Subject: Search robot for collapsed buildings

Hello,

We are a start-up working with urban search and rescue teams. They can cut or find a hole into a collapsed building long before a person can go in. We want to lend them a tethered tracked snake robot: driven, tracked bodies linked in a row, which crawl in, look, listen and sniff for survivors. We need three units a year, and the first must be with a team this season.

It has to pass a 200 x 200 mm opening, get its front onto a 150 mm sill and crawl at 0.1 m/s or more. Without its tether it may be 1.2 m long and weigh 16 kg, so that one person can carry it. From straight ahead, the front should turn 45° left, right, up or down within 3 s.

It carries 1.5 kg of sensors, of which 1 kg is an allowance at the front for trial equipment. The gas sensor, 104 x 70 x 20 mm, must come off in the field with hand tools, and so must whatever wears on the ground.

Our base unit supplies 48 V, fused at 16 A, and data through 30 m of 9 mm cable with two 2.5 mm² power cores. The robot may draw 540 W at its end. The cable ends in a plug and a separate snap hook of 5 mm wire. A dead robot is hauled out by that hook, so the robot must stand 600 N, straight back or from above.

It works outdoors in dust and rain, from -10 to 45 °C, but is not submerged.

A small precision machine shop will build it on general-purpose machines. Nothing may need its own mould or die, and one fitter assembles each robot.

Regards

# The design

## What the hole and the haul ask for

The opening fixes the section, and the carrying limits fix length and mass. I budget 12 kg: about 3 kg a module and 1.5 kg a joint. Three load cases matter:

- **Raised head.** A 3 kg head has its centre 167 mm from its pitch axis, and I count the 1 kg of trial equipment at its front face, 259 mm out. That takes 3 x 9.81 x 0.167 + 9.81 x 0.259 = 7.5 N m. With the equipment on the middle of its plate, 155 mm out, it is still 6.4 N m.
- **Few tracks gripping.** Any two tracks should be able to pull the robot's weight, 118 N.
- **Haul.** 600 N at the tow point, in line or upward.

## Main choices

| Choice | Taken | Rejected, and why |
|---|---|---|
| Modules | three | Two: the raised head tips the only module left. Four: about 1.49 m long |
| Track motors | reaching into the drive pulleys | Both between the tracks, end to end: 2 x 54 mm in a tub 65 mm wide inside |
| Joint drive | gearhead and 4:1 spur stage | Gearhead alone: 6 N m against 7.5. Worm: locks a dead robot stiff |
| Roll | sprung, undriven | Driven: two more 260 g motors that no target needs |
| Joint cover | sewn sleeve | Moulded bellows: needs a mould |

The module count follows from tipping. Held straight out, head, payload and front joint put 13.2 N m on the front axle of the module behind. That module's own weight resists with 3 x 9.81 x 0.0875 = 2.6 N m. A tail 493 mm behind the same axle adds 14.5 N m, so three modules stand.

## Two tracks and a body in 200 mm

Each module has a 70 mm wide tub with a track on each side. Most electronics sit above, under a 160 mm wide shell. The widest points are the tensioner screws: 2 x (86 + 5 + 1.65) = 185.3 mm. The shell's top is 155 mm above the floor.

Trial equipment goes on the head's roof, as at the face it would stand before the cameras. Its plate, 80 x 80 mm, lies behind the radar, which metal could screen. It has six M3 threads, and stands on pads 3 mm high, so that straps pass under it. Its top is at 161 mm, which leaves 39 mm in the opening: equipment may be 35 mm high.

Each track is a bought T10 timing belt, 44 mm wide and 550 mm long, with cleats welded on its back and a V-guide inside. The guide runs in grooves of pulley, idler and skid, so stones pushing sideways don't work the belt off. Twenty teeth at 36 rpm give 0.2 m x 0.6 rev/s = 0.12 m/s. At 2.5 N m, each belt pulls 2.5 / 0.0318 = 79 N, so two tracks pull 157 N.

The pulley runs on two bearings of its own, and the gearhead's hexagon shaft only turns it. Tensioning is at the idler, with a jack screw at each end of its axle to set it square.

## A joint that lifts the head

Yaw comes first, then a 90 mm link, then pitch. Both axes use the same 30 W gear motor, a 17-tooth pinion and a 68-tooth wheel of module 1. The gearhead's 6 N m x 4, less losses, is rated at 21 N m, with 42 N m at the peak. The lasting 21 N m is 2.8 times the raised-head load, which leaves torque for debris lying on the head.

At the peak the teeth carry 42 / 0.034 = 1,235 N. Root stress is about 1,235 / (8 x 1 x 0.3) = 515 MPa, so the gears are case-hardened. The pinion sits between two bearings, which share 1,235 / cos 20° = 1,314 N and keep it off the gearhead.

With the front joint pitched up 45°, the underside of the head's front track stands at 103 + 254.5 sin 45° - 63 cos 45° - 40 = 198 mm.

## Settling on uneven ground

Yaw and pitch can't twist one module against the next, so on rubble a track would hang free. A short roll pivot ahead of each pitch axis gives ±10°. A C-shaped spring centres it: 49 N/mm x 3.4 mm preload x 17.6 mm = 2.9 N m. I estimate that a raised head turned 45° tips the middle module with 1.8 N m, so the spring should hold; this is to be tested.

## A sleeve that misses the tracks

In a 45° yaw, the corner of the track behind comes within (38.5 - 10.5) / √2 = 19.8 mm of the link's middle plane. The link's cable duct is therefore 26 mm wide low down. A skid shoe pins the cloth to it, and its ears reach 16.1 mm from the middle.

## Power through 30 m

Six track motors at 1.8 A, four joint motors at 2.3 A and about 1 A for sensors make 21 A at 24 V. With 28 W lost in the converter, that is 532 W. The tether carries 12.4 A and drops 12.4 x 0.42 Ω = 5.2 V, so 42.8 V arrives.

Two 5.5 mm cables cross each joint. They are tied to the duct between yaw and pitch, so neither motion draws on the other's slack. The pitch side has a free loop, which a post keeps off the gear case.

## Hauling it out

The hook pulls on a 6 mm tow plate, and the plug beside it has slack. Pulled upward, the two legs see 600 x 70 / (21 x 6² / 6) = 333 MPa at their root. This calls for 7075, which yields at about 500 MPa.

## Materials and processes for three a year

| Pieces | Material | Process | What it asks of the shape |
|---|---|---|---|
| Shells, duct, guards, shoes | PA12 | nylon powder printing | bosses and ledges in one piece; inserts for screws |
| Tubs | 6061 | milling | open top, round inner corners |
| Cheeks, link plates, hubs, bulkheads | 7075 | milling | bearing seats cut from one face |
| Pivots, roll spindles and housings | 7075 | turning | seats in line |
| Motor tubes, pulleys | 6061 | turning; pulleys from toothed bar | large bearing seat in one chucking with the motor's register or the shaft bore |
| Track plates, sleeve formers | 6061 | laser cutting | flat, threads added in a jig |
| Decks, trial plate, clamps, cuff straps | 5052 | laser cutting; straps bent | flat blanks |
| Idlers, skids | acetal | turning, milling | grooves for the belt's guide |
| Gears | 16MnCr5 | hobbing, hardening | bores and journals ground last |
| Sleeves | coated stretch knit | sewing | four panels each |

Motors, bearings, belts, encoders, sensors and converters are bought.

## Assembly and field work

The fitter closes the tubs, builds each joint onto its module, then couples the modules with the sleeves already over the links, and clamps the cuffs. Tracks follow, then boards, then shells, the head's with the trial plate on it. Four screws release the middle hood with the gas sensor in it. Two screws change a skid shoe. A track comes off once its tensioner is slack and its outer plate is removed.

## Check against the brief

| Target | Verdict |
|---|---|
| 200 x 200 mm opening | Met: 185.3 x 163 mm over the trial plate's screws; 196 mm high with equipment of 35 mm |
| 1.2 m long | Met: 1,086 mm with tow plate |
| 16 kg | To be tested: 12 kg budget; my tally of parts is nearer 13.8 kg |
| 150 mm sill | Reach met at 198 mm; the whole climb to be tested |
| 0.1 m/s | Met: 0.12 m/s |
| 45° within 3 s | Met: 2.5 s at 18°/s; the gearhead's 20 rpm would give 30°/s |
| 1.5 kg of sensors | Met: the joint lifts them, and the 1 kg allowance has a plate on the head's roof, which passes the opening and leaves the cameras' view free |
| Field removal | Met: hex keys and a small spanner |
| 48 V, 16 A, 540 W | Not secured: 12.4 A and 532 W with every motor at its peak, but the converter lets through 27 A x 24 V = 648 W. Its limit must come down to 21 A, which leaves nothing for trial equipment at that peak |
| 600 N haul | Tow plate met, 333 MPa; the joints' strength isn't shown, so stop pins, pivots and roll spindles must be worked out for 600 N with the joints against their stops; a dead robot folding as it is pulled is to be tested |
| Dust, rain, -10 to 45 °C | To be tested |
| No moulds or dies, three a year | Met; the first unit this season is open until I have lead times for motors, belts and gears |

The joints have no brakes, so a raised head may sink when power is cut, and could land on a survivor or a helper's hand. So each joint's drive board has a relay with a 0.2 W coil, which the 24 V holds open; when power fails, it shorts the pitch motor's windings. Before release, how slowly the head then sinks with 1 kg on it, and the drag this adds to a haul, must be measured.

Weak spots that stay open: the harness bends to a radius of 4 cable diameters or a little less where the joints flex it, and needs a cable rated for it. None is chosen yet; if none can be had, the bends must be widened. The tracks have no spring tensioner, so their tension must be checked by hand. Trial equipment needs its own battery until the head's shell has an outlet for a lead.

design.py (build123d, millimetres) builds the pieces and their assembly, and ends with product, the parts list, where each made piece names the folder of its shop programs. Its other words: bodies: what moves as one, the first standing still; joins: how the copies of a body hold; joints: a tree, each at 0 in the pose drawn; stops: copies that meet at the end of a range; couples: gears, screws, belts and cables; rolls: how it runs on the floor; springs: their two ends; cables: drawn only; order: each copy with the way it comes from, and how far; show: about six seconds of the product at work; along: threaded on before the wire is fixed; slings: cloth or cord fast to two bodies; bends: pressed aside as the other moves; yearly: how many are made in a year; spec: the ratings, loads, sizes and flows of such a product; drives: what moves each axis; tools: tool points with their payload. Part 1 of 4:

FILE: design.py
"""Tethered tracked snake robot for rubble search: tail, middle and head module, two sleeved joints."""
import math
from functools import cache

from build123d import *


# ---------------------------------------------------------------- sizes
# A module's frame: origin on the floor amid its tracks, +y toward the idlers. The head is a tail turned round.
POSE = {"rear": (9, 14.5, 1.5), "front": (-2, -18, 7)}  # yaw, pitch and roll of each joint
SWING, SWING_STOP, ROLL_STOP = 45, 50, 10

# shells and decks
SHELL_W, SHELL_Z, SHELL_TOP, SHELL_R, BEVEL, WALL = 160, 85, 155, 13, 9, 3
BEVEL_BLEND, RIM_BLEND = 4, 1.5
FACE, END_FACE, MID_FACE = 82, -92, -114  # y of the joint's face, a free end, and the middle module's rear
MID_Y, HOOD_L = (FACE + MID_FACE) / 2, 120
CAP_L = (FACE - MID_FACE - HOOD_L) / 2
HOOD_BOLT_X, HOOD_BOLT_Z, HOOD_BOLT_GRIP = 61, 146, 16
PANEL_Z, LAMP_X, BUTTON_X, ANTENNA_X, LAMP_BOSS = 112, 70, -46, 47, 3
EYE_X, STRIP_Z, STRIP_PITCH, MIC_AT = 43, 140, 24, (19, 129)  # the head's face
CAMERA_FLAT, CAMERA_SPANNER, BUTTON_SPANNER = 10.2, 37, 31  # a flat keeps each camera upright; room for a box spanner on the nuts
VENTS, VENT_H, VENT_W, VENT_HEM = [7 * k for k in range(-1, 6)], 32, 2.5, 4  # y and size of the slots in the head's sides
TRIAL_Y, TRIAL_L, TRIAL_T, TRIAL_Z = 12, 80, 3, SHELL_TOP + 3  # the plate for trial equipment stands off the head's roof, behind the radar
TRIAL_BOLTS = [(s * 34, TRIAL_Y + t * 34) for s in (-1, 1) for t in (-1, 1)]
DECK_T, DECK_PLAY, HATCH_W, HATCH_Y, BRIDGE_Y = 3, 0.3, 38, -80, (-44, 22)  # two hatches with a bridge between
DECK_TOP = SHELL_Z + DECK_T
GASKET_W, GASKET_T, GASKET_GAP, SEAM_EDGE = 4, 1.5, 1, 0.7  # all foam is squeezed by a third
ROOF_BOSS_Z, POST_X, FOOT_X, FOOT_OUT, FOOT_T = 145, 30.5, 62, 6, 4
WEB_X, WEB_T = 19, 10  # the posts behind a panel are arched round its nuts
POSTS = [(s * POST_X, y) for s in (-1, 1) for y in (-63, 69)]  # head and tail shell are screwed down from the belly, between the tracks
CAP_FEET = [(s * FOOT_X, FACE - CAP_L - FOOT_OUT) for s in (-1, 1)]  # the caps' screws lie under the hood
MID_FEET = CAP_FEET + [(x, 2 * MID_Y - y) for x, y in CAP_FEET]

# tracks: T10 polyurethane belts, ordered with a V-guide inside and cleats welded on
AXLE_Z, HALF_BASE = 40, 87.5
BELT_PITCH, PULLEY_TEETH, BELT_TEETH, BELT_W = 10, 20, 55, 44
PITCH_R = PULLEY_TEETH * BELT_PITCH / (2 * math.pi)
LAND_R, BACK_R, TOOTH_H = PITCH_R - 1, PITCH_R + 1, 2.5
RIB_PITCH, RIB_FIRST, RIB_FOOT, RIB_TIP, RIB_END, RIB_W = 25, 17.5, 8, 4, 5, BELT_W - 1
VEE_W, VEE_H, VEE_TIP, VEE_PLAY = 8, 5, 4.6, 0.4  # a K8 guide, in grooves of pulley, idler and skid
TUB_HALF, PLATE_T, PLATE_R, SPACER_L = 35, 3, 31, 45
INNER_X = TUB_HALF + PLATE_T  # the faces between which the belt runs
OUTER_X = INNER_X + SPACER_L
PLATE_X, BELT_X = OUTER_X + PLATE_T, (INNER_X + OUTER_X) / 2
NOTCH_L, NOTCH_H = 76, 5
SPACER_Y, SPACER_Z, SPACER_D = 55, 16, 8
SPACERS = [(s * SPACER_Y, t * SPACER_Z) for s in (-1, 1) for t in (-1, 1)]
GUIDE_Y, GUIDE_L, GUIDE_W, GUIDE_PEG, GUIDE_PEG_L, GUIDE_THREAD = -12.5, 98, SPACER_L - 0.3, (0, -12), 2.2, 9
GUIDE_POST, GUIDE_PAD, SOLE_W, SOLE_T, SOLE_GROOVE = (8, -18, -3), (11, 13), 26, 5.5, (7.2, 3)
GUIDE_BOLTS = [(s * 4.5, t * 7) for s in (-1, 1) for t in (-1, 1)]
BLOCK_L, BLOCK_H, BLOCK_T, BLOCK_SPIGOT, TAKE_UP = 26, 28, 5, 10.6, 4
BLOCK_BOLTS = [(s * 7, t * 10) for s in (-1, 1) for t in (-1, 1)]
ANCHOR_Y, ANCHOR_L, ANCHOR_H, ANCHOR_T, JACK_X = 66, 7, 18, 6.5, 3.3
ANCHOR_BOLTS = [(0, -5.5), (0, 5.5)]
SLIDER_L, SLIDER_Y, SLIDER_T, TONGUE_W, TONGUE_H, SLIDER_JACK, SLACKEN = 9, (-5, 10.5), 6, 6, 2.5, 7, 5  # the axle's inner end
TUBE_D, TUBE_BORE, TUBE_FLANGE, TUBE_SHOULDER, TUBE_L, TUBE_FLOOR = 40, 33, 55, 42, 30, 3
TUBE_SPIGOT, TUBE_SPIGOT_L, TUBE_THREAD = 36, 5, 7
TUBE_BOLTS = [(s * 15.5, t * 18.5) for s in (-1, 1) for t in (-1, 1)]
PULLEY_X, PULLEY_W, PULLEY_ROOM, PULLEY_L = 43.5, 30.5, 27, 43.1
PULLEY_RING, PULLEY_BORE, PULLEY_STEP, PULLEY_NARROW = 52, 50, 10, 47
IDLER_W, IDLER_RIM, IDLER_HUB, IDLER_CORE, IDLER_EDGE, IDLER_PCD, IDLER_HOLE = 40, 26, 23, 46, 1, 37, 13
IDLER_X, IDLER_D = BELT_X - IDLER_W / 2, 56.6  # the belt's teeth ride on its rim

# chassis tub
TUB_Y0, TUB_Y1, TUB_Z, TUB_WALL, TUB_R = -107, 75, 16, 2.5, 8.5
ROOM_Y0, TAIL_ROOM_Y0, ROOM_Y1, RIB_Y0, GATE_W, TUB_END = -98, -94, 64, -69, 35, 4
FLOOR_Z = TUB_Z + 3
END_BOLTS = [(s * 22, z) for s in (-1, 1) for z in (22.5, 74.5)]
DECK_BOLTS = [(s * 31, t * SPACER_Y) for s in (-1, 1) for t in (-1, 1)]
PORT_Z, PORT_D, COVER_T, TUB_RIB, TUB_THREAD, TOW_THREAD, POST_HOLE, POST_SINK = 57, 25, 2, 9, 7.5, 11.5, 3.5, 6
TOW_T, TOW_BASE, TOW_EYE_Y, TOW_EYE, TOW_TIP, TOW_ROOT, TOW_LEG = 6, -73, -168, 9, 10, 21, (10.5, 6.5)  # the legs at root and tip
TOW_BOLTS, TOW_SUNK = ([(-29, y), (29, y)] for y in (-80, -91))

# joints
YAW_OUT, LINK_L, PITCH_OUT, PITCH_Z = 35, 90, 85, 103
GAP = YAW_OUT + LINK_L + PITCH_OUT
CHEEK_T, CHEEK_TOP, CHEEK_R, YAW_SPAN, PITCH_SPAN = 8, 148, 35, 78, 66
CHEEK_Z = CHEEK_TOP - CHEEK_T
SILL_Z = CHEEK_Z - YAW_SPAN - CHEEK_T
BULK_T, BULK_IN = 10, FACE - TUB_Y1
BULK_EDGE = [(26.5, 17), (26.5, 52), (CHEEK_R, 84)]  # x and z of the bulkhead's side
BULK_POCKET, FORK_W, FORK_R, SILL_EDGE = (34, 44, 46, 7.5), 34, 3.2, 3  # the pocket's width, height, middle and depth
LOOM_HOLE, LOOM_Z, HARNESS_D, HARNESS_X, HARNESS_Z, NOTCH_W = 18, 31, 5.5, 3.2, 139, 22
LOOM = {"power": (-HARNESS_X, -2.2, HARNESS_D), "data": (HARNESS_X, -2.2, HARNESS_D), "motor": (0, 4.6, 3), "yaw": (4.2, 3.6, 2.5), "pitch": (-4.2, 3.6, 2.5)}  # x, up, d
BULK_X = -YAW_OUT - BULK_IN + BULK_T / 2  # the bulkhead's middle, from the yaw axis
CHEEK_BOLT, CHEEK_DOWEL, SILL_DOWEL, EDGE_THREAD, SILL_THREAD = 29.5, 21.5, 10.5, 9.5, 8.5
MODULE, WHEEL_TEETH, PINION_TEETH, WHEEL_W, PINION_W, BACKLASH = 1, 68, 17, 8, 9, 0.08
CENTRES, RATIO = MODULE * (WHEEL_TEETH + PINION_TEETH) / 2, WHEEL_TEETH / PINION_TEETH
WHEEL_PCD, WHEEL_WEB, WHEEL_RECESS, HUB_R, HUB_NECK, HUB_BOSS, HUB_COLLAR = 32, 3.5, 43, 21, 15, 4, 12
WHEEL_HUB = WHEEL_W + 0.8  # leaves the pivot 0.2 of end play
STOP_R, STOP_PIN, STOP_PAD, STOP_PAD_BORE, STOP_PAD_L, STOP_SLOT = 25, 6, 8.5, 5.5, 8, 9.4
PIVOT_D, PIVOT_BORE, SEAT_D, SEAT_W, SEAT_LIP, RING_SHOULDER = 20, 16, 32, 7, 28, 23.5  # 6804 bearings
JOURNAL_D = PIVOT_D + 0.01  # k5
WHEEL_BORE, WHEEL_FILLET, HUB_BORE, HUB_THREAD = JOURNAL_D + 0.02, 0.5, 21, 8
HUB_SEAT, RING_SEAT, COLLAR_D, COLLAR_T = HUB_BORE - 0.05, 22, 24, 2  # the hub slides on cold, with 0.03 to 0.08 of play, and is bonded with retaining compound
SMALL_D, SMALL_RING, SMALL_OD, SMALL_W, SMALL_FLANGE = 8, 10.6, 16, 5, 1.1  # F688 bearings
STUB_D, STUB_RING, STUB_OD = 12, 14.5, 21  # 6801 and F6801 bearings, as wide as these
SEAT_BORE, PULLEY_SEAT, STUB_SEAT, STUB_SLIP = SEAT_D - 0.02, PULLEY_RING - 0.02, STUB_OD - 0.01, STUB_OD + 0.02  # seats of the outer rings: N7, N7, M7, G7
IDLER_SEAT, TUBE_SEAT = SMALL_OD - 0.08, TUBE_D - 0.01  # still tight in warm acetal; g6
STUB_TIGHT, STUB_LOOSE = STUB_D + 0.01, STUB_D - 0.01  # k5, g5
MOTOR_D, MOTOR_PCD, MOTOR_BOSS, MOTOR_BOSS_H, JOINT_MOTOR_L, TRACK_MOTOR_L = 32, 26, 19, 1.5, 60, 54
MOTOR_REGISTER, MOTOR_ROOM = MOTOR_BOSS + 0.05, MOTOR_D + 1
HEX, HEX_PLAY, HEX_LEAD = 7, 0.06, 0.8  # the gearheads' hexagon shafts give torque only: 67 MPa in a pinion and 38 in a pulley, at the peak
LANTERN_H, LANTERN_SINK, LANTERN_LIP, LANTERN_WINDOW = 17, 1, 2, 4.5
LANTERN_RING = LANTERN_LIP + SMALL_W
LANTERN_BOLTS = [(0, MOTOR_PCD / 2), (-MOTOR_PCD / 2, 0), (0, -MOTOR_PCD / 2)]
PINION_NECK, PINION_FOOT = 14, SMALL_W + 0.5  # where its teeth begin
PINION_L = LANTERN_H - LANTERN_LIP + LANTERN_SINK + SMALL_W - 0.3  # leaves it 0.3 of end play
GUARD_ROOM, GUARD_T, GUARD_BACK, GUARD_BOLT, GUARD_THREAD = 36, 1.5, -23, -12, 6.5  # the gears run in grease, in printed guards
GUARD_R = GUARD_ROOM + GUARD_T
KEEL_Z, KEEL_HALF, KEEL_KNEE, KEEL_WALL, KEEL_FLOOR, KEEL_PAN, KEEL_PIN = 19.5, 13, 60, 2.5, 4, 26, (39, 45)
KEEL_SIDE = [(34, 52), (8, 44), (8, KEEL_Z), (55, KEEL_Z), (86, 74)]  # along the link and above the floor: back, sole and ramp
SADDLE_UP, SADDLE_L, SADDLE_H, TIE_PITCH = 25, 20, 5, 10  # the harness is tied to a saddle, whose middle lies this far up the keel's ramp
TIE_W, TIE_T, TIE_HEAD, TIE_ROOM = 3.6, 1.2, (6.4, 6.2, 4.6), 1  # cable ties 3.6 x 140, and what their channels give them more
SHOE_Z, SHOE_T, SHOE_R, SHOE_OFF, SHOE_TOE, SHOE_NOSE = 13.5, 3.5, KEEL_PAN + 2, 4, 40, 2  # its sole, and its toe: the gap to the ramp and the height
EAR_W, EAR_T = 12, 2.8
LEDGE_Y, LEDGE_T, LEDGE_BOLTS = (30, 66), 3, (35, 61)  # keel and gear case lie on the link plates' edges
ENCODER_ROOM, READER_X = 17, 22.5
READER_BOLTS = [(READER_X, -7), (READER_X, 7)]
NOSE, WING_Y0, WING_Y1, WING_THREAD = 10, 8, 29, 8
WING_BOLTS, WING_DOWELS = [(13, 12), (24, -12)], [(13, -12), (24, 12)]  # along the link, above the pitch axis
HUB_FRONT, SOCKET_D, SOCKET_L, CROSS_PIN, CROSS_PIN_Y = 38, PIVOT_D - 0.06, 22, 5, 27
BUSH_OD, BUSH_L, BUSH_FLANGE, HOUSING_D, HOUSING_FLANGE, HOUSING_T, HOUSING_PCD = 23, 11.5, 1.5, 32, 54, 5, 44
HOUSING_Y0, HOUSING_Y1 = HUB_FRONT + BUSH_FLANGE, PITCH_OUT + BULK_IN
ROLL_STOP_Y, ROLL_SLOT, STOP_SEAT, STOP_SEAT_D, STOP_THREAD = 62, 13.8, 8.5, 9, 11.5
STOP_SLEEVE, STOP_HEAD, ANCHOR_PIN_Y, ANCHOR_PIN_L = (5.3, 8, 6), 8.5, 8, 10  # the stop screw stands on a sleeve, between two pins in the housing
C_BORE, C_T, C_W, C_NOTCH, C_FREE = 33.2, 2, 20, 10, 0.6  # the centring spring as it sits at no roll, the notch for the screw, and its gap when free
SPINDLE_BORE, SPINDLE_CORE = 14, 10  # drilled from both ends; it stays solid this far each side of the stop screw
CLIP_Y, CLIP_D, CLIP_SLOT, SPINDLE_END = HOUSING_Y1 + BUSH_FLANGE + 0.3, 19, 1.3, 98
FORMER_T, CLAMP_T, CLAMP_R, CLAMP_W, CLAMP_BASE, CLAMP_Y, CLAMP_BOLT = 3, 2, 28, 76, 14, 10, 21
LOOP_POST_D, LOOP_POST_L, LOOP_POST_AT = 6, 25, (26, 0)  # under the former's nose; it keeps the harness's loop on the left, off the gear case
CLOTH, CLOTH_IN, CLOTH_HOLE = 0.4, 3, 3.6
PINCHED = CLOTH - 0.1  # clamps and shoes squeeze the cloth by a quarter
SHOE_HALF = KEEL_HALF + PINCHED + EAR_T
HEM_T, HEM_D, HEM_TOP = 0.3, 2, 80  # each cuff is hemmed with a tape, which has a cord round the lower half
CUFF_GAP = CLOTH + HEM_T - 0.15  # the straps squeeze cloth and tape by a fifth
STRAP_T, STRAP_W, STRAP_TOP, STRAP_FOOT, STRAP_BEND, STRAP_THREAD = 1.5, 6, 146, 0.5, 3, 5.5
STRAP_BOLTS, STRAP_FOOT_BOLT, STRAP_GATE = (29, 61, 95, 122), 14, 39  # heights on the side, x underneath, and the room for them in a shell

# The sleeves' sections: distance from the module behind, then the top's half width, its height at the edge and in the
# middle, the half widths at SLEEVE_LEVELS, and the bottom's half width and its height at the edge and in the middle.
SLEEVE_LEVELS = (128, 108, 84, 78, 70, 52, 34)
SLEEVE_END = (35, 148, 148, 35, 35, 35, 33.4, 31.3, 26.5, 26.5, 26.5, 17, 17)
WAIST = (KEEL_HALF, KEEL_HALF, KEEL_HALF, KEEL_Z, KEEL_Z)  # the shoe pins it to the keel, where the tracks come nearest in a turn
SLEEVE_ROWS = [
    (-CLOTH_IN, *SLEEVE_END),
    (CLOTH_IN, *SLEEVE_END),
    (10, 38.2, 146, 146, 38.2, 36, 35.1, 33.5, 31.4, 27, 27, 26.8, 18.5, 18.5),
    (22, 38.2, 140, 140, 39, 38, 36, 33, 31, 28, 27.5, 27, 19, 19),
    (39, 38.2, 138, 138, 43, 44, 44, 35, 30, 28, 27.5, 27, 19, 19),
    (57, 36, 133, 135, 44, 46, 44.5, 36, 25, 19, 18, 17, 19, 19),
    (63, 35.5, 132, 134.5, 44, 46.5, 45, 39, 26, *WAIST),
    (69, 35, 131, 134, 44, 47, 45, 42.5, 27, *WAIST),
    (81, 34, 131, 135, 44, 48, 46, 42.5, 28, *WAIST),
    (87, 34.5, 133.5, 137, 44.5, 48, 46, 43, 32, *WAIST),
    (93, 35, 136, 139, 45, 48, 46, 43, 36, 20, 17, 15, 22.5, 22.5),
    (105, 35.5, 140, 142, 45.5, 48.5, 46.5, 43.5, 39, 28, 24, 21, 43, 43),
    (111, 36, 142, 144, 46, 49, 47, 44, 40, 33, 28, 25, 44, 46),
    (135, 36, 145, 146, 47, 50, 48, 45, 41, 34, 30, 25, 34, 28),
    (158, 36, 141, 143, 45, 48, 46, 42, 38, 32, 30, 26, 26, 23),
    (182, 37, 141, 144, 37, 38, 37, 35, 33, 28, 27.5, 27, 19, 18),
    (GAP - 9, *SLEEVE_END),
    (GAP + CLOTH_IN, *SLEEVE_END),
]
CUFF = (-CLOTH_IN, -1.5, 0.5, 3, 6, 10, 15)
SLEEVE_STATIONS = [*CUFF, *range(21, GAP - 20, 6), *[GAP - s for s in CUFF[::-1]]]
# Folds in the sides: from (distance, height) to (distance, height), how far they stand out, and their width.
SIDE_FOLDS = [((186, 140), (168, 30), 3, 6), ((150, 138), (140, 28), 4, 7), ((102, 118), (126, 88), 7, 6.5), ((126, 88), (114, 60), 7, 6),
              ((114, 60), (98, 74), 5, 5), ((98, 74), (104, 100), 4, 5), ((66, 134), (82, 88), 6, 6), ((44, 136), (50, 96), 3, 6)]
TOP_FOLDS = [((92, -34), (80, 30), 7, 6), ((120, -34), (104, 8), 4, 6), ((104, 8), (110, 34), 3, 6)]
BOTTOM_FOLDS = [((126, -4), (126, 4), 4, 9), ((171, -4), (171, 4), 10, 12)]  # pleats, drawn up by elastic in the lower seams
GATHER = {"rear": (1.5, 2), "front": (1, 3)}  # both sleeves have one cut, whose slack makes deeper or flatter folds in top and belly

# electrics
BOARD_L, BOARD_W, BOARD_T, BOARD_R, BOARD_X, BOARD_Y, STANDOFF_H = 78, 50, 1.6, 2, 44.5, -10, 6
BOARD_HOLES = [(s * 35, t * 21) for s in (-1, 1) for t in (-1, 1)]
SOCKETS = {"motor A": (-14, 20.5), "motor B": (14, 20.5), "encoder A": (-21, -21), "encoder B": (21, -21), "bus": (33.5, 0)}
UNITS = {  # cased units: size; the middle of the foot in the module; the way that the lugs point; the sockets on the lid
    "Tether converter": ((60, 64, 14), (0, -16, FLOOR_Z), "y", [(x, -26) for x in (-20, -11, -2, 7, 16)]),
    "Supply junction": ((36, 50, 12), (0, -11, DECK_TOP), "y",
                        [(-5.5, -17), (12, -17), (-11.5, -4.5), (11.5, -4.5), (-11.5, 6.5), (11.5, 6.5), (-7, 17.5), (7, 17.5), (0, -4.5)]),
    "Harness junction": ((32, 44, 12), (0, -9, DECK_TOP), "y", [(x, y) for y in (-16.5, -5.5, 5.5, 16.5) for x in (-7, 7)]),
    "Inertial sensor": ((20, 20, 10), (44, -67, DECK_TOP), "y", [(0, 0)]),
    "Network switch": ((30, 24, 14), (49, 43, DECK_TOP), "x", [(x, y) for y in (-7, 7) for x in (-7, 7)]),
    "Sensor converter": ((30, 24, 11), (-49, 43, DECK_TOP), "x", [(x, 0) for x in (-10, 0, 10)]),
    "Radio beacon": ((20, 20, 11), (53, -67, DECK_TOP), "y", [(x, 5) for x in (-5, 5)]),
    "Air pump": ((36, 20, 20), (34, 23, ROOF_BOSS_Z), "y", [(0, 0)]),
    "Video computer": ((44, 62, 20), (-BOARD_X, BOARD_Y, DECK_TOP), "y", [(x, y) for y in (-22, -4, 14) for x in (-12, 0, 12)]),
    "Radar": ((60, 22, 18), (0, -44, ROOF_BOSS_Z), "x", [(-22, 0)]),
    "Electronic nose": ((104, 70, 20), (0, -34, ROOF_BOSS_Z), "x", [(-36, -22), (36, 0)]),
}
INLET_SHROUD, POWER_SHROUD, INLET_PITCH = (19, 11), (12, 8), 7.2  # two-pole sockets for 30 A and for 15 A
SHROUDS = {"Supply junction": {0: INLET_SHROUD, 6: POWER_SHROUD}, "Harness junction": {0: POWER_SHROUD, 6: POWER_SHROUD}}
FLEX_R = 4 * HARNESS_D  # the harness's bends, where a joint flexes it
RAIL_D, CORE_D, DATA_D = 4.4, 3.6, 3  # silicone cores of 4 and 2.5 mm2, and the tether's data cable
ON_DECK = {"tail": ("Supply junction", "Network switch", "Sensor converter", "Radio beacon"), "middle": ("Harness junction", "Inertial sensor"),
           "head": ("Harness junction", "Video computer")}
BOARDS = {"tail": (1, -1), "middle": (1, -1), "head": (1,)}  # the side: tracks on the right, joint on the left
LUG_T, LUG_OUT, SHROUD, SHROUD_H, SHROUD_WALL = 3, 4, 8, 4, 0.8
KEY_CORNER, KEY_RIB, KEY_PITCH = 1.5, 0.8, 1.1
AIR_Z, FILTERS, FILTER_IN, NIPPLE_L = 131, (-54, 23), 13, 3  # inlet and outlet are in the hood's right side, 50 above the tracks
NIPPLES = {"Electronic nose": [(1, 0, -20), (0, 1, 44)], "Air pump": [(0, -1, 10), (1, 0, 0)]}  # the way that each points, and its place along that face
THREAD = {3: 0.5, 4: 0.7, 5: 0.8}
CLEAR = {3: 3.4, 4: 4.5, 5: 5.5}
SINK = {3: (6, 3.2), 4: (8, 4.2), 5: (10, 5.2)}  # counterbores for cap screws
COUNTERSINK = {3: 6.8, 4: 9.1}
DOWEL, DOWEL_DEPTH, DOWEL_SLOT, PIN_PRESS = 4, 8, 0.6, 0.02
DOWEL_SEAT, DOWEL_SLIP, STOP_PIN_SEAT = DOWEL - PIN_PRESS, DOWEL + 0.02, STOP_PIN - PIN_PRESS
LEAD = 0.4  # lead-in chamfers
CUT = Mode.SUBTRACT
UP = (Align.CENTER, Align.CENTER, Align.MIN)


# ---------------------------------------------------------------- features that many pieces share
def circle_of(d, count, first=0, centre=(0, 0)):
    angles = [math.radians(first + 360 * k / count) for k in range(count)]
    return [(centre[0] + d / 2 * math.cos(a), centre[1] + d / 2 * math.sin(a)) for a in angles]


def moved(points, dx, dy=0):
    return [(x + dx, y + dy) for x, y in points]


def rod(d, z0, z1, at=((0, 0),), mode=Mode.ADD):
    with Locations(*[(x, y, min(z0, z1)) for x, y in at]):
        Cylinder(d / 2, abs(z1 - z0), align=UP, mode=mode)


def hole(d, z0, z1, at=((0, 0),)):
    rod(d, z0, z1, at, CUT)


def slab(x0, x1, y0, y1, z0, z1, mode=Mode.ADD):
    with Locations(((x0 + x1) / 2, (y0 + y1) / 2, (z0 + z1) / 2)):
        Box(abs(x1 - x0), abs(y1 - y0), abs(z1 - z0), mode=mode)


def tapped(d, top, depth, at, way=-1):
    """Blind threads from the face at top, drilled two pitches deeper."""
    hole(d, top, top + way * depth, at)
    hole(d - THREAD[d], top, top + way * (depth + 2 * THREAD[d]), at)


def drilled(d, top, depth, at, way=-1, tip=0.3):
    """Blind holes that end in the drill's point, which is tip diameters long."""
    hole(d, top, top + way * depth, at)
    with Locations(*[Location((x, y, top + way * depth), (0 if way > 0 else 180, 0, 0)) for x, y in at]):
        Cone(d / 2, 0, tip * d, align=UP, mode=CUT)


def dowel_holes(top, at=((0, 0),), way=-1):
    """Blind and reamed; the drill goes a little deeper."""
    hole(DOWEL_SEAT, top, top + way * DOWEL_DEPTH, at)
    drilled(DOWEL - 0.2, top, DOWEL_DEPTH + 0.5, at, way)


def mouth(d, z, way, at=((0, 0),), lead=LEAD):
    """The lead-in of a bore that runs from the face at z along way."""
    with Locations(*[Location((x, y, z), (0 if way > 0 else 180, 0, 0)) for x, y in at]):
        Cone(d / 2 + lead, d / 2, lead, align=UP, mode=CUT)


def turned(profile):
    """A solid of revolution about z through (diameter, z) points."""
    with BuildPart() as part:
        with BuildSketch(Plane.XZ):
            with BuildLine():
                Polyline(*[(d / 2, z) for d, z in profile], close=True)
            make_face()
        revolve(axis=Axis.Z)
    return part.part


def outline(points):
    with BuildLine() as line:
        Polyline(*points, close=True)
    make_face(line.edges())


def both_sides(half):
    return half + [(-x, y) for x, y in reversed(half)]


def facing(origin, z_dir, x_dir=(1, 0, 0)):
    return Plane(origin, x_dir, z_dir).location


def corners_at(sketch, test):
    return [v for v in sketch.vertices() if test(v.X, v.Y)]


def hexagon(across, z0, z1, mode=Mode.ADD):
    with BuildSketch(Plane.XY.offset(z0), mode=Mode.PRIVATE) as sketch:
        RegularPolygon(across / 2, 6, major_radius=False)
    extrude(sketch.sketch, amount=z1 - z0, mode=mode)


def hex_socket():
    """The section of a gearhead shaft's socket; its corners are round for the quench."""
    with BuildSketch() as sketch:
        RegularPolygon(HEX / 2, 6, major_radius=False)
        fillet(sketch.vertices(), 0.5)
    return sketch.sketch


def countersunk(d, top, depth, at, way=-1):
    """Clearance holes for ISO 10642 screws, from the face at top."""
    hole(CLEAR[d], top, top + way * depth, at)
    with Locations(*[Location((x, y, top), (0 if way > 0 else 180, 0, 0)) for x, y in at]):
        Cone(COUNTERSINK[d] / 2, CLEAR[d] / 2, (COUNTERSINK[d] - CLEAR[d]) / 2, align=UP, mode=CUT)


def mirrored(points):
    return [(x, -y) for x, y in points]


def lugs(name):
    (length, width, _), (x, y, _), way, _ = UNITS[name]
    return [(x + s * (length / 2 + LUG_OUT), y) if way == "x" else (x, y + s * (width / 2 + LUG_OUT)) for s in (-1, 1)]


def hangs(name):
    return UNITS[name][1][2] == ROOF_BOSS_Z


def board_place(side):
    return Pos(side * BOARD_X, BOARD_Y, DECK_TOP + STANDOFF_H) * Rot(0, 0, 90 * side)


# ---------------------------------------------------------------- shells
def hull(y0, y1, inset, bevelled):
    """The shell's outer body, or with inset the room in it."""
    with BuildPart() as part:
        with BuildSketch(Plane.XZ.offset(-y0 - inset)) as section:
            with Locations((0, SHELL_Z - inset)):
                Rectangle(SHELL_W - 2 * inset, SHELL_TOP - SHELL_Z, align=(Align.CENTER, Align.MIN))
            fillet(section.vertices().group_by(Axis.Y)[-1], SHELL_R - inset)
        extrude(amount=-(y1 - y0 - 2 * inset))
        if bevelled:
            rims = part.edges().group_by(Axis.Y)
            chamfer([e for e in rims[0] + rims[-1] if e.center().Z > SHELL_Z + 1], BEVEL - 0.6 * inset)
            if not inset:
                fillet([e for rim in part.edges().filter_by(Plane.XZ).group_by(Axis.Y) for e in rim if e.center().Z > SHELL_Z + 1], BEVEL_BLEND)
        else:
            extrude(plan(y0, y1, inset), amount=SHELL_TOP + 1, mode=Mode.INTERSECT)
            if not inset:
                ends = [f for f in part.faces() if abs(f.normal_at().Y) > 0.5]
                fillet({e for f in ends for e in f.edges() if e.center().Z > SHELL_Z + 1}, RIM_BLEND)
    return part.part


def plan(y0, y1, inset):
    """The shell seen from above, drawn in by inset."""
    with BuildSketch() as sketch:
        with Locations((0, (y0 + y1) / 2)):
            Rectangle(SHELL_W - 2 * inset, y1 - y0 - 2 * inset)
        chamfer(sketch.vertices(), BEVEL - 0.6 * inset)
    return sketch.sketch


def shell(y0, y1, bevelled):
    """Walls, the ledge over the gasket, and the gate for the joint with its collar."""
    ledge, reach, top = DECK_TOP + GASKET_GAP, CHEEK_R + GASKET_GAP, CHEEK_TOP + GASKET_GAP
    with BuildPart() as part:
        with BuildPart(mode=Mode.PRIVATE) as room:
            add(hull(y0, y1, WALL, bevelled))
            slab(-STRAP_GATE - WALL, STRAP_GATE + WALL, TUB_Y1, FACE, ledge, SHELL_TOP, CUT)
        add(hull(y0, y1, 0, bevelled))
        add(room.part, mode=CUT)
        extrude(Pos(0, 0, ledge) * (plan(y0, y1, 1) - plan(y0, y1, WALL + DECK_PLAY + GASKET_W)), amount=2.5)
        slab(-reach, reach, FACE - 12, FACE + 1, SHELL_Z, top, CUT)
        slab(-STRAP_GATE, STRAP_GATE, FACE - CLOTH_IN - DECK_PLAY, FACE + 1, SHELL_Z, top, CUT)
    return part.part


def posts(spanners):
    """From the roof down to the deck, each with an insert. spanners: x and diameter of the ways that stay free behind the panel's nuts."""
    with BuildPart() as part:
        rod(6, DECK_TOP, SHELL_TOP - 1, POSTS)
        rod(8.5, DECK_TOP, DECK_TOP + 10, POSTS)
        for x, y in POSTS[::2]:
            slab(math.copysign(WEB_X, x), x + math.copysign(3.5, x), y - WEB_T / 2, y + WEB_T / 2, DECK_TOP + 2, SHELL_TOP - 1)
        hole(4, DECK_TOP, DECK_TOP + 7, POSTS)
        with Locations(END_PANEL):
            for x, d in spanners:
                hole(d, 0, END_FACE, [(x, PANEL_Z)])
    return part.part


def roof_bosses(at):
    rod(9, ROOF_BOSS_Z, SHELL_TOP - 1, at)
    hole(4, ROOF_BOSS_Z, ROOF_BOSS_Z + 6, at)


END_PANEL = facing((0, END_FACE, 0), (0, -1, 0))  # x across, y up, z out of the free end


def lamp_bosses():
    at = [(-LAMP_X, PANEL_Z), (LAMP_X, PANEL_Z)]
    rod(16, -12, LAMP_BOSS, at)
    hole(12.2, -22, LAMP_BOSS, at)


def camera_holes(*places):
    """M22, with a flat at the top."""
    hole(22.3, -WALL, 0, [(x, PANEL_Z) for x in places])
    for x in places:
        slab(x - 6, x + 6, PANEL_Z + CAMERA_FLAT + 0.15, PANEL_Z + 12, -WALL, 0)


@cache
def make_tail_shell():
    with BuildPart() as part:
        add(shell(END_FACE, FACE, True))
        add(posts([(BUTTON_X, BUTTON_SPANNER)]))
        with Locations(END_PANEL):
            lamp_bosses()
            camera_holes(0)
            hole(19.3, -WALL, 0, [(BUTTON_X, PANEL_Z)])  # 19 mm push button
            hole(6.6, -WALL, 0, [(ANTENNA_X, PANEL_Z)])  # SMA socket
    return part.part


@cache
def make_head_shell():
    with BuildPart() as part:
        add(shell(END_FACE, FACE, True))
        add(posts([(-EYE_X, CAMERA_SPANNER), (EYE_X, CAMERA_SPANNER)]))
        with Locations(END_PANEL):
            lamp_bosses()
            camera_holes(-EYE_X, EYE_X)  # video and infrared camera
            hole(5.6, -WALL, 0, [(k * STRIP_PITCH, STRIP_Z) for k in (-1.5, -0.5, 0.5, 1.5)])  # lamp strip
            for d, at in ((28, (0, PANEL_Z)), (9.7, MIC_AT)):  # cups for speaker and microphone
                rod(d + 3, -WALL - 3, -WALL, [at])
                hole(d + 0.3, -WALL - 3, -WALL, [at])
            hole(3, -WALL, 0, [MIC_AT])
            for k in (-1, 0, 1):  # speaker grille
                slab(-8, 8, PANEL_Z + 5 * k - 1.2, PANEL_Z + 5 * k + 1.2, -WALL, 0, CUT)
        with BuildSketch(Plane.YZ):
            with Locations(*[(y, PANEL_Z) for y in VENTS]):
                SlotOverall(VENT_H, VENT_W, rotation=90)
        extrude(amount=SHELL_W, both=True, mode=CUT)
        slab(-TUB_HALF - DECK_PLAY, TUB_HALF + DECK_PLAY, END_FACE, END_FACE + WALL, SHELL_Z, DECK_TOP + DECK_PLAY, CUT)  # over the deck's tongue
        roof_bosses(lugs("Radar"))
        rod(9, ROOF_BOSS_Z, TRIAL_Z, TRIAL_BOLTS)
        hole(4, TRIAL_Z - 7, TRIAL_Z, TRIAL_BOLTS)
    return part.part


@cache
def make_trial_plate():
    """Trial equipment is screwed to its M3 threads, or held by straps that pass under it."""
    with BuildPart() as part:
        with BuildSketch():
            with Locations((0, TRIAL_Y)):
                RectangleRounded(TRIAL_L, TRIAL_L, 5)
        extrude(amount=TRIAL_T)
        hole(CLEAR[3], 0, TRIAL_T, TRIAL_BOLTS)
        hole(3, 0, TRIAL_T, [(s * 20, TRIAL_Y + 20 * k) for s in (-1, 1) for k in (-1, 0, 1)])
    return part.part


def middle_part(y0, y1):
    """A length of the middle shell, with broken edges at its seams."""
    with BuildPart() as part:
        add(shell(MID_FACE, FACE, False))
        slab(-SHELL_W, SHELL_W, y0, y1, 0, 2 * SHELL_TOP, Mode.INTERSECT)
        seams = [f for f in part.faces().filter_by(Plane.XZ) if abs(abs(f.center().Y - MID_Y) - HOOD_L / 2) < GASKET_GAP + 0.01]
        skin = lambda p: abs(p.X) > SHELL_W / 2 - 0.1 or p.Z > SHELL_TOP - 0.1 or math.hypot(abs(p.X) - SHELL_W / 2 + SHELL_R, p.Z - SHELL_TOP + SHELL_R) > SHELL_R - 0.1 and abs(p.X) > SHELL_W / 2 - SHELL_R and p.Z > SHELL_TOP - SHELL_R
        chamfer([e for f in seams for e in f.edges() if skin(e @ 0.5)], SEAM_EDGE)
    return part.part


HOOD_BOLTS = [(-HOOD_BOLT_X, HOOD_BOLT_Z), (HOOD_BOLT_X, HOOD_BOLT_Z)]


@cache
def make_middle_cap():
    seam = FACE - CAP_L
    with BuildPart() as part:
        add(middle_part(seam, FACE))
        for x, z in HOOD_BOLTS:
            slab(x - 5, x + 5, seam, FACE - 1, z - 5, SHELL_TOP - 1)
        for x, y in CAP_FEET:
            slab(x - 5, x + 5, y - 5, seam + 12, DECK_TOP, DECK_TOP + FOOT_T)
            slab(math.copysign(FOOT_X - 5, x), math.copysign(SHELL_W / 2 - 1, x), seam + 2, seam + 5, DECK_TOP + GASKET_GAP, DECK_TOP + 12)
        hole(CLEAR[3], DECK_TOP, DECK_TOP + FOOT_T, CAP_FEET)
        with Locations(facing((0, seam, 0), (0, -1, 0))):
            hole(CLEAR[3], 0, -CAP_L, HOOD_BOLTS)
            hole(7, -HOOD_BOLT_GRIP, -CAP_L, HOOD_BOLTS)
    return part.part


@cache
def make_middle_hood():
    with BuildPart() as part:
        add(middle_part(MID_Y - HOOD_L / 2 + GASKET_GAP, MID_Y + HOOD_L / 2 - GASKET_GAP))
        for end in (-1, 1):
            seam = MID_Y + end * HOOD_L / 2
            for x, z in HOOD_BOLTS:
                slab(x - 5, x + 5, seam - end * GASKET_GAP, seam - end * 10, z - 7, SHELL_TOP - 1)
                with BuildSketch(Plane.YZ.offset(x)):  # a pad sets the seam's gap, and its slope leads the hood in between the caps
                    outline([(seam - end * GASKET_GAP, z - 7), (seam, z - 3), (seam, z + 5), (seam - end * GASKET_GAP, z + 5)])
                extrude(amount=5, both=True)
            with Locations(facing((0, seam, 0), (0, -1, 0))):
                hole(4, 0, end * 7, HOOD_BOLTS)
        roof_bosses(lugs("Electronic nose") + lugs("Air pump"))
        with Locations(Plane.YZ):
            hole(12.3, SHELL_W / 2 - WALL, SHELL_W / 2, [(y, AIR_Z) for y in FILTERS])  # air filters, M12
    return part.part


def gasket(y0, keep):
    with BuildPart() as part:
        extrude(plan(y0, FACE, WALL + DECK_PLAY + 0.2) - plan(y0, FACE, WALL + DECK_PLAY + GASKET_W - 0.2), amount=GASKET_T)
        slab(-CHEEK_R - GASKET_GAP, CHEEK_R + GASKET_GAP, keep, FACE, 0, GASKET_T, CUT)
    return part.part


@cache
def make_end_gasket():
    return gasket(END_FACE, 0)


@cache
def make_middle_gasket():
    with BuildPart() as part:
        add(gasket(MID_FACE, MID_FACE))
        slab(0, SHELL_W, MID_FACE, FACE, 0, GASKET_T, Mode.INTERSECT)
    return part.part


@cache
def make_seam_gasket():
    """An arch of foam on each end of the hood; a cap's broken edge leads it in."""
    with BuildPart() as part:
        with BuildSketch():
            for inset, mode in ((SEAM_EDGE, Mode.ADD), (WALL, CUT)):
                with Locations((0, SHELL_Z)):
                    RectangleRounded(SHELL_W - 2 * inset, 2 * (SHELL_TOP - SHELL_Z - inset), SHELL_R - inset, mode=mode)
            Rectangle(SHELL_W, 2 * SHELL_Z, mode=CUT)
        extrude(amount=GASKET_T)
    return part.part


# ---------------------------------------------------------------- chassis
def deck_threads(module):
    standoffs = [tuple((board_place(side) * Pos(x, y)).position)[:2] for side in BOARDS[module] for x, y in BOARD_HOLES]
    return standoffs + [p for name in ON_DECK[module] for p in lugs(name)] + (MID_FEET if module == "middle" else [])


def deck(module):
    y0 = MID_FACE if module == "middle" else END_FACE
    with BuildPart() as part:
        with BuildSketch() as sketch:
            add(plan(y0, FACE, WALL + DECK_PLAY))
            with Locations((0, TUB_Y1 - DECK_PLAY)):
                Rectangle(2 * (CHEEK_R + DECK_PLAY), 20, align=(Align.CENTER, Align.MIN), mode=CUT)
            for start, end in ((HATCH_Y, BRIDGE_Y[0]), (BRIDGE_Y[1], 2 * FACE)):  # over the track motors' leads; over the grommet and the yaw motor
                with Locations((0, start)):
                    RectangleRounded(HATCH_W, end - start, 4, align=(Align.CENTER, Align.MIN), mode=CUT)
            if module == "middle":
                with Locations((0, TUB_Y0 + DECK_PLAY)):
                    Rectangle(2 * (CHEEK_R + DECK_PLAY), 20, align=(Align.CENTER, Align.MAX), mode=CUT)
            if module == "head":  # a tongue shuts the tub ahead of the shell
                with Locations((0, TUB_Y0)):
                    RectangleRounded(2 * TUB_HALF, 30, 2, align=(Align.CENTER, Align.MIN))
        extrude(amount=DECK_T)
        hole(CLEAR[3], 0, DECK_T, DECK_BOLTS + ([] if module == "middle" else POSTS))
        hole(3, 0, DECK_T, deck_threads(module))
        if module == "tail":
            hole(CLEAR[4], 0, DECK_T, TOW_BOLTS)
    return part.part


@cache
def make_tail_deck():
    return deck("tail")


@cache
def make_middle_deck():
    return deck("middle")


@cache
def make_head_deck():
    return deck("head")


def tub(tail):
    """A trough between the tracks, open at the top and, between two posts, at the idler end."""
    inside, ribs = TUB_HALF - TUB_WALL, TUB_HALF - TUB_RIB
    bays = [(inside, -SPACER_Y + 4, SPACER_Y - 4), (ribs, RIB_Y0 - 2 * TUB_R * (not tail), ROOM_Y1), (GATE_W / 2, 0, TUB_Y1 + 20)]
    bays += [(ribs - 1.5, TAIL_ROOM_Y0, -SPACER_Y)] if tail else [(inside, ROOM_Y0, RIB_Y0), (GATE_W / 2, TUB_Y0 + TUB_END, -SPACER_Y)]
    with BuildPart() as part:
        slab(-TUB_HALF, TUB_HALF, TUB_Y0, TUB_Y1, TUB_Z, SHELL_Z)
        with BuildSketch(Plane.XY.offset(FLOOR_Z)):
            for half, y0, y1 in bays:
                with Locations((0, (y0 + y1) / 2)):
                    RectangleRounded(2 * half, y1 - y0, TUB_R)
        extrude(amount=SHELL_Z, mode=CUT)
        tapped(3, SHELL_Z, TUB_THREAD, DECK_BOLTS)
        hole(POST_HOLE, TUB_Z, SHELL_Z, POSTS)
        hole(SINK[3][0], TUB_Z, TUB_Z + POST_SINK, POSTS)
        if tail:
            hole(3, TUB_Z, FLOOR_Z, lugs("Tether converter"))
            slab(-TUB_HALF, TUB_HALF, TUB_Y0, TOW_BASE, SHELL_Z - TOW_T, SHELL_Z, CUT)
            tapped(4, SHELL_Z - TOW_T, TOW_THREAD, TOW_BOLTS + TOW_SUNK)
        with Locations(Plane.YZ):
            hole(TUBE_BORE, -TUB_HALF, TUB_HALF, [(-HALF_BASE, AXLE_Z)])
            for side in (-1, 1):
                hole(TUBE_SPIGOT, side * TUB_HALF, side * inside, [(-HALF_BASE, AXLE_Z)])
                mouth(TUBE_SPIGOT, side * TUB_HALF, -side, [(-HALF_BASE, AXLE_Z)])
                hole(3, side * TUB_HALF, side * (ribs - 1), moved(SPACERS, 0, AXLE_Z))
                tapped(3, side * TUB_HALF, TUBE_THREAD, moved(TUBE_BOLTS, -HALF_BASE, AXLE_Z), -side)
        with Locations(Plane.XZ):
            hole(PORT_D, -TUB_Y0, -end_wall(tail), [(0, PORT_Z)])
            hole(4, -TUB_Y0, -end_wall(tail) - 3, END_BOLTS)
            tapped(4, -TUB_Y1, TUB_THREAD, END_BOLTS, 1)
    return part.part


def end_wall(tail):
    return TAIL_ROOM_Y0 if tail else ROOM_Y0


@cache
def make_tail_tub():
    return tub(True)


@cache
def make_chassis_tub():
    return tub(False)


@cache
def make_end_cover():
    with BuildPart() as part:
        with BuildSketch():
            with Locations((0, TUB_Z + 0.5)):
                RectangleRounded(2 * TUB_HALF - 2, SHELL_Z - TOW_T - TUB_Z - 0.7, 4, align=(Align.CENTER, Align.MIN))
        extrude(amount=COVER_T)
        hole(CLEAR[4], 0, COVER_T, END_BOLTS)
        hole(16.3, 0, COVER_T, [(0, PORT_Z)])  # M16: the tether socket, or on the head a vent
    return part.part


@cache
def make_tow_plate():
    shoulder = END_FACE - 6
    with BuildPart() as part:
        with BuildSketch() as sketch:
            outline(both_sides([(TUB_HALF, TOW_BASE - 0.2), (TUB_HALF, shoulder), (TOW_ROOT, shoulder), (TOW_TIP, TOW_EYE_Y)]))
            with Locations((0, TOW_EYE_Y)):
                Circle(TOW_TIP)
            fillet(corners_at(sketch, lambda x, y: abs(y - shoulder) < 0.1), 3)
            with BuildSketch(mode=CUT) as window:
                outline(both_sides([(TOW_ROOT - TOW_LEG[0], shoulder), (TOW_TIP - TOW_LEG[1], TOW_EYE_Y + 14)]))
                fillet(window.vertices(), 2.5)
        extrude(amount=TOW_T)
        hole(TOW_EYE, 0, TOW_T, [(0, TOW_EYE_Y)])
        hole(CLEAR[4], 0, TOW_T, TOW_BOLTS)
        countersunk(4, TOW_T, TOW_T, TOW_SUNK)  # under the shell
    return part.part


# ---------------------------------------------------------------- track units: x along the track, y up, z outward
def on_belt(s, r):
    """The point s along the pitch line from the top of the drive pulley, at radius r."""
    run, turn = 2 * HALF_BASE, math.pi * PITCH_R
    s %= 2 * (run + turn)
    way = 1 if s < run + turn else -1
    s %= run + turn
    if s <= run:
        return way * (s - HALF_BASE), way * r
    return way * (HALF_BASE + r * math.sin((s - run) / PITCH_R)), way * r * math.cos((s - run) / PITCH_R)


@cache
def make_cleat():
    """It stands on y = 0, and has rounded ends."""
    height = AXLE_Z - BACK_R
    with BuildPart() as part:
        with BuildSketch():
            outline(both_sides([(RIB_FOOT / 2, -0.6), (RIB_TIP / 2, height)]))
        extrude(amount=RIB_W / 2, both=True)
        with BuildSketch(Plane.YZ):
            RectangleRounded(2 * height, RIB_W, RIB_END)
        extrude(amount=RIB_FOOT, both=True, mode=Mode.INTERSECT)
    return part.part


@cache
def make_track_belt():
    """As the belt's maker supplies it: teeth and guide inside, cleats on its back."""
    tooth = [(-2.65, LAND_R), (-1.75, LAND_R - TOOTH_H), (1.75, LAND_R - TOOTH_H), (2.65, LAND_R)]
    with BuildPart() as part:
        with BuildSketch():
            SlotCenterToCenter(2 * HALF_BASE, 2 * BACK_R)
            with BuildSketch(mode=CUT):
                outline([on_belt((k + 0.5) * BELT_PITCH + u, r) for k in range(BELT_TEETH) for u, r in tooth])
        extrude(amount=BELT_W / 2, both=True)
        with BuildLine(mode=Mode.PRIVATE) as run:
            bottom = Line((-HALF_BASE, -LAND_R), (HALF_BASE, -LAND_R))
            top = Line((HALF_BASE, LAND_R), (-HALF_BASE, LAND_R))
            TangentArc(bottom @ 1, top @ 0, tangent=(1, 0))
            TangentArc(top @ 1, bottom @ 0, tangent=(-1, 0))
        with BuildSketch(Plane((-HALF_BASE, -LAND_R, 0), (0, 0, -1), (1, 0, 0))):
            outline(both_sides([(VEE_W / 2, -0.5), (VEE_W / 2, 0), (VEE_TIP / 2, VEE_H)]))
        sweep(path=run.wire())
        places = []
        for k in range(BELT_TEETH * BELT_PITCH // RIB_PITCH):
            (x, y), (u, v) = (on_belt(RIB_FIRST + k * RIB_PITCH, r) for r in (BACK_R, BACK_R + 1))
            places.append(Location((x, y), math.degrees(math.atan2(v - y, u - x)) - 90))
        with Locations(*places):
            add(make_cleat())
    return part.part


def vee_groove(z, core=2 * (LAND_R - VEE_H - VEE_PLAY)):
    """The (diameter, z) outline of the guide's groove in a wheel."""
    half = lambda d: VEE_PLAY + VEE_W / 2 - (VEE_W - VEE_TIP) / 2 * (LAND_R - d / 2) / VEE_H
    return [(d, z + s * half(d)) for d, s in ((2 * LAND_R, -1), (core, -1), (core, 1), (2 * LAND_R, 1))]

def track_plate_outline():
    SlotCenterToCenter(2 * HALF_BASE, 2 * PLATE_R)
    half = [(NOTCH_L / 2 + NOTCH_H, PLATE_R + 1), (NOTCH_L / 2 - 1, PLATE_R - NOTCH_H)]
    with BuildLine(mode=Mode.PRIVATE) as notch:
        Polyline(*both_sides(half), close=True)
    add(Face(notch.wire()), mode=CUT)


@cache
def make_outer_plate():
    with BuildPart() as part:
        with BuildSketch():
            track_plate_outline()
            with Locations((HALF_BASE, 0)):
                SlotCenterToCenter(TAKE_UP + 1, BLOCK_SPIGOT + 0.3, mode=CUT)
        extrude(amount=PLATE_T)
        hole(STUB_SLIP, 0, PLATE_T, [(-HALF_BASE, 0)])  # the plate slides off its bearing for a change of track
        hole(CLEAR[3], 0, PLATE_T, SPACERS + moved(GUIDE_BOLTS, GUIDE_Y) + moved(ANCHOR_BOLTS, ANCHOR_Y))
        hole(3, 0, PLATE_T, moved(BLOCK_BOLTS, HALF_BASE))
    return part.part


INNER_WINDOWS = [(-35.5, 27, 46), (23.5, 51, 46), (66.5, 11, 46), (107.5, 13, 22)]


@cache
def make_inner_plate():
    with BuildPart() as part:
        with BuildSketch():
            track_plate_outline()
            with Locations((HALF_BASE + (TAKE_UP / 2 - SLACKEN) / 2, 0)):  # the slider's tongue runs here
                SlotOverall(SLIDER_L + TAKE_UP / 2 + SLACKEN + 0.5, TONGUE_W + 0.3, mode=CUT)
            for x, length, height in INNER_WINDOWS:
                with Locations((x, -2)):
                    RectangleRounded(length, height, 5, mode=CUT)
        extrude(amount=PLATE_T)
        hole(TUBE_SPIGOT + 0.2, 0, PLATE_T, [(-HALF_BASE, 0)])
        hole(CLEAR[3], 0, PLATE_T, SPACERS + moved(TUBE_BOLTS, -HALF_BASE))
        hole(10.3, 0, PLATE_T, moved([GUIDE_PEG], GUIDE_Y))
    return part.part


MOTOR_BOLTS = circle_of(MOTOR_PCD, 4)
TUBE_PILOT, TUBE_STOP = TUBE_SPIGOT - 0.05, PULLEY_X - INNER_X
TUBE_OUTSIDE = [(TUBE_PILOT - 2 * LEAD, -TUBE_SPIGOT_L), (TUBE_PILOT, LEAD - TUBE_SPIGOT_L), (TUBE_PILOT, 0), (TUBE_FLANGE, 0), (TUBE_FLANGE, PLATE_T),
                (TUBE_SHOULDER, PLATE_T), (TUBE_SHOULDER, TUBE_STOP), (TUBE_SEAT, TUBE_STOP), (TUBE_SEAT, 13), (TUBE_D - 3, 16), (TUBE_D - 3, TUBE_L - LEAD), (TUBE_D - 3 - 2 * LEAD, TUBE_L)]


@cache
def make_motor_tube():
    """Holds a track's gear motor inside the pulley. Its spigot carries the track's weight into the tub; the 40 mm seat takes the pulley's bearing."""
    with BuildPart() as part:
        add(turned([(0, -TUBE_SPIGOT_L), *TUBE_OUTSIDE, (0, TUBE_L)]))
        hole(TUBE_BORE, -TUBE_SPIGOT_L, TUBE_L - TUBE_FLOOR)
        hole(MOTOR_REGISTER, 0, TUBE_L)
        hole(CLEAR[3], TUBE_L - TUBE_FLOOR, TUBE_L, MOTOR_BOLTS)
        hole(CLEAR[3], 0, PLATE_T, TUBE_BOLTS)
    return part.part


def pulley_section():
    """T10 pulley bar."""
    groove = [(-3.1, LAND_R - 0.05), (-1.9, LAND_R - 2.7), (1.9, LAND_R - 2.7), (3.1, LAND_R - 0.05)]
    turns = [(((k + 0.5) * BELT_PITCH + u) / PITCH_R, r) for k in range(PULLEY_TEETH) for u, r in groove]
    return [(r * math.cos(a), r * math.sin(a)) for a, r in turns]


PULLEY_STUB = [(STUB_TIGHT - 2 * LEAD, PULLEY_L), (STUB_TIGHT, PULLEY_L - LEAD), (STUB_TIGHT, PULLEY_L - SMALL_W), (STUB_RING, PULLEY_L - SMALL_W), (STUB_RING, PULLEY_W)]


@cache
def make_drive_pulley():
    """Runs in two bearings of its own; the gearhead's shaft only turns it."""
    with BuildPart() as part:
        with BuildSketch():
            outline(pulley_section())
        extrude(amount=PULLEY_W)
        add(turned([(0, PULLEY_L), *PULLEY_STUB, (0, PULLEY_W)]))
        add(turned(vee_groove(BELT_X - PULLEY_X)), mode=CUT)
        hole(PULLEY_SEAT, 0, SEAT_W)
        mouth(PULLEY_SEAT, 0, 1)
        hole(PULLEY_BORE, 0, PULLEY_STEP)
        hole(PULLEY_NARROW, 0, PULLEY_ROOM)
        extrude(hex_socket(), amount=PULLEY_L, mode=CUT)
        mouth(HEX, PULLEY_ROOM, 1, lead=HEX_LEAD)
    return part.part


IDLER_HOLES, IDLER_SIDE = circle_of(IDLER_PCD, 6), (IDLER_W - IDLER_RIM) / 2


@cache
def make_idler():
    """Two narrow rims. Grit leaves beside them, and through the deep groove and the holes that it opens into."""
    with BuildPart() as part:
        rod(IDLER_D, IDLER_SIDE, IDLER_W - IDLER_SIDE)
        chamfer(part.edges().filter_by(GeomType.CIRCLE), IDLER_EDGE)
        rod(IDLER_HUB, 0, IDLER_W)
        add(turned(vee_groove(IDLER_W / 2, IDLER_CORE)), mode=CUT)
        hole(IDLER_SEAT, 0, IDLER_W)
        hole(IDLER_HOLE, 0, IDLER_W, IDLER_HOLES)
    return part.part


AXLE_COLLAR, AXLE_L, AXLE_D, AXLE_GRIP = IDLER_X - SMALL_FLANGE - INNER_X, SPACER_L + PLATE_T + BLOCK_T, SMALL_D - 0.01, 43.5
AXLE_PROFILE = [(SMALL_RING, 0), (SMALL_RING, AXLE_COLLAR), (AXLE_D, AXLE_COLLAR), (AXLE_D, AXLE_L - LEAD), (AXLE_D - 2 * LEAD, AXLE_L)]


@cache
def make_idler_axle():
    """Hollow: a long screw, turned from outside, clamps the inner plate between its collar and the slider."""
    with BuildPart() as part:
        add(turned([(0, 0), *AXLE_PROFILE, (0, AXLE_L)]))
        hole(CLEAR[3], 0, AXLE_L)
        hole(SINK[3][0], AXLE_GRIP, AXLE_L)
    return part.part


BLOCK_REACH = PLATE_X - (IDLER_X + IDLER_W + SMALL_FLANGE) - 0.5


@cache
def make_tension_block():
    """Carries the idler axle's outer end; its spigot slides in the plate's slot and keeps the idler on."""
    with BuildPart() as part:
        with BuildSketch():
            RectangleRounded(BLOCK_L, BLOCK_H, 3)
            with Locations(*BLOCK_BOLTS):
                SlotCenterToCenter(TAKE_UP, CLEAR[3], mode=CUT)
        extrude(amount=BLOCK_T)
        rod(BLOCK_SPIGOT, -BLOCK_REACH, 0)
        hole(SMALL_D, -BLOCK_REACH, BLOCK_T)
    return part.part


@cache
def make_tension_anchor():
    with BuildPart() as part:
        with BuildSketch():
            RectangleRounded(ANCHOR_L, ANCHOR_H, 2.5)
        extrude(amount=ANCHOR_T)
        hole(3, 0, ANCHOR_T, ANCHOR_BOLTS)
        with Locations(Plane.YZ):
            hole(3, -ANCHOR_L / 2, ANCHOR_L / 2, [(0, JACK_X)])
    return part.part


@cache
def make_axle_slider():
    """The nut of the axle's inner end. Its own jack screw pushes it off the tub's end, so that the idler is set square."""
    with BuildPart() as part:
        with BuildSketch():
            with Locations((0, sum(SLIDER_Y) / 2)):
                RectangleRounded(SLIDER_L, SLIDER_Y[1] - SLIDER_Y[0], 1.5)
        extrude(amount=-SLIDER_T)
        with BuildSketch():
            SlotOverall(SLIDER_L, TONGUE_W)
        extrude(amount=TONGUE_H)
        hole(3, -SLIDER_T, TONGUE_H)
        with Locations(Plane.YZ):
            hole(3, -SLIDER_L / 2, SLIDER_L / 2, [(SLIDER_JACK, -SLIDER_T / 2)])
    return part.part


SOLE_Y, SOLE_Z = TOOTH_H - LAND_R + 0.3, GUIDE_W - SPACER_L / 2


@cache
def make_track_guide():
    """A grooved skid over the belt's lower run, on a post between the plates."""
    (half, low, high), back = GUIDE_POST, SOLE_Y + SOLE_T
    with BuildPart() as part:
        with BuildSketch(Plane.XY.offset(SOLE_Z)) as sketch:
            outline(both_sides([(GUIDE_L / 2 - 8, SOLE_Y), (GUIDE_L / 2, SOLE_Y + 1.5), (GUIDE_L / 2, back), (half, back), (half, high - 4)]))
            fillet(corners_at(sketch, lambda x, y: abs(abs(x) - half) < 0.1 and y < low), 7)
        extrude(amount=SOLE_W / 2, both=True)
        for top, length in ((high, GUIDE_W), GUIDE_PAD):  # the post, and its pad against the outer plate
            with BuildSketch(Plane.XY.offset(GUIDE_W)):
                with Locations((0, (low + top) / 2)):
                    RectangleRounded(2 * half, top - low, 3)
            extrude(amount=-length)
        slab(-GUIDE_L, GUIDE_L, SOLE_Y, SOLE_Y + SOLE_GROOVE[1], SOLE_Z - SOLE_GROOVE[0] / 2, SOLE_Z + SOLE_GROOVE[0] / 2, CUT)
        rod(10, -GUIDE_PEG_L, 0, [GUIDE_PEG])
        tapped(3, GUIDE_W, GUIDE_THREAD, GUIDE_BOLTS)
    return part.part


# ---------------------------------------------------------------- joint drives: z along the pivot, x toward the head
def gear_outline(teeth):
    """Involute teeth of 20 degrees, the first on +x."""
    pitch, lean = MODULE * teeth / 2, math.radians(20)
    base, root, tip = pitch * math.cos(lean), pitch - 1.25 * MODULE, pitch + MODULE
    involute = lambda a: math.tan(a) - a
    half = lambda r: (math.pi * MODULE / 2 - BACKLASH) / (2 * pitch) + involute(lean) - involute(math.acos(min(base / r, 1)))
    flank = (max(base, root), (max(base, root) + tip) / 2, tip)
    with BuildSketch() as sketch:
        with BuildLine():
            for k in range(teeth):
                at = lambda r, way, step=0: Vector(r, 0).rotate(Axis.Z, math.degrees(2 * math.pi * (k + step) / teeth + way * half(r)))
                for way in (-1, 1):
                    ThreePointArc(*[at(r, way) for r in flank])
                    if base > root:
                        Line(at(root, way), at(base, way))
                Line(at(tip, -1), at(tip, 1))
                Line(at(root, 1), at(root, -1, 1))
        make_face()
    return sketch.sketch


WHEEL_BOLTS = circle_of(WHEEL_PCD, 6, 30)
WHEEL_SLOTS = [(-SWING_STOP, 2 * SWING_STOP), (86, 76), (198, 76)]  # first angle and sweep; the stop pin runs in the first


@cache
def make_gear_wheel():
    with BuildPart() as part:
        extrude(gear_outline(WHEEL_TEETH), amount=WHEEL_W)
        hole(WHEEL_RECESS, WHEEL_WEB, WHEEL_W)
        rod(RING_SHOULDER, 0, WHEEL_HUB)
        fillet(part.edges().filter_by(GeomType.CIRCLE).filter_by_position(Axis.Z, WHEEL_WEB - 0.1, WHEEL_WEB + 0.1), WHEEL_FILLET)
        with BuildSketch():
            for first, sweep_by in WHEEL_SLOTS:
                with BuildLine(mode=Mode.PRIVATE) as arc:
                    CenterArc((0, 0), STOP_R, first, sweep_by)
                SlotArc(arc.edge(), STOP_SLOT)
        extrude(amount=WHEEL_W, mode=CUT)
        hole(WHEEL_BORE, 0, WHEEL_HUB)
        mouth(WHEEL_BORE, 0, 1)
        hole(CLEAR[4], 0, WHEEL_WEB, WHEEL_BOLTS)
    return part.part
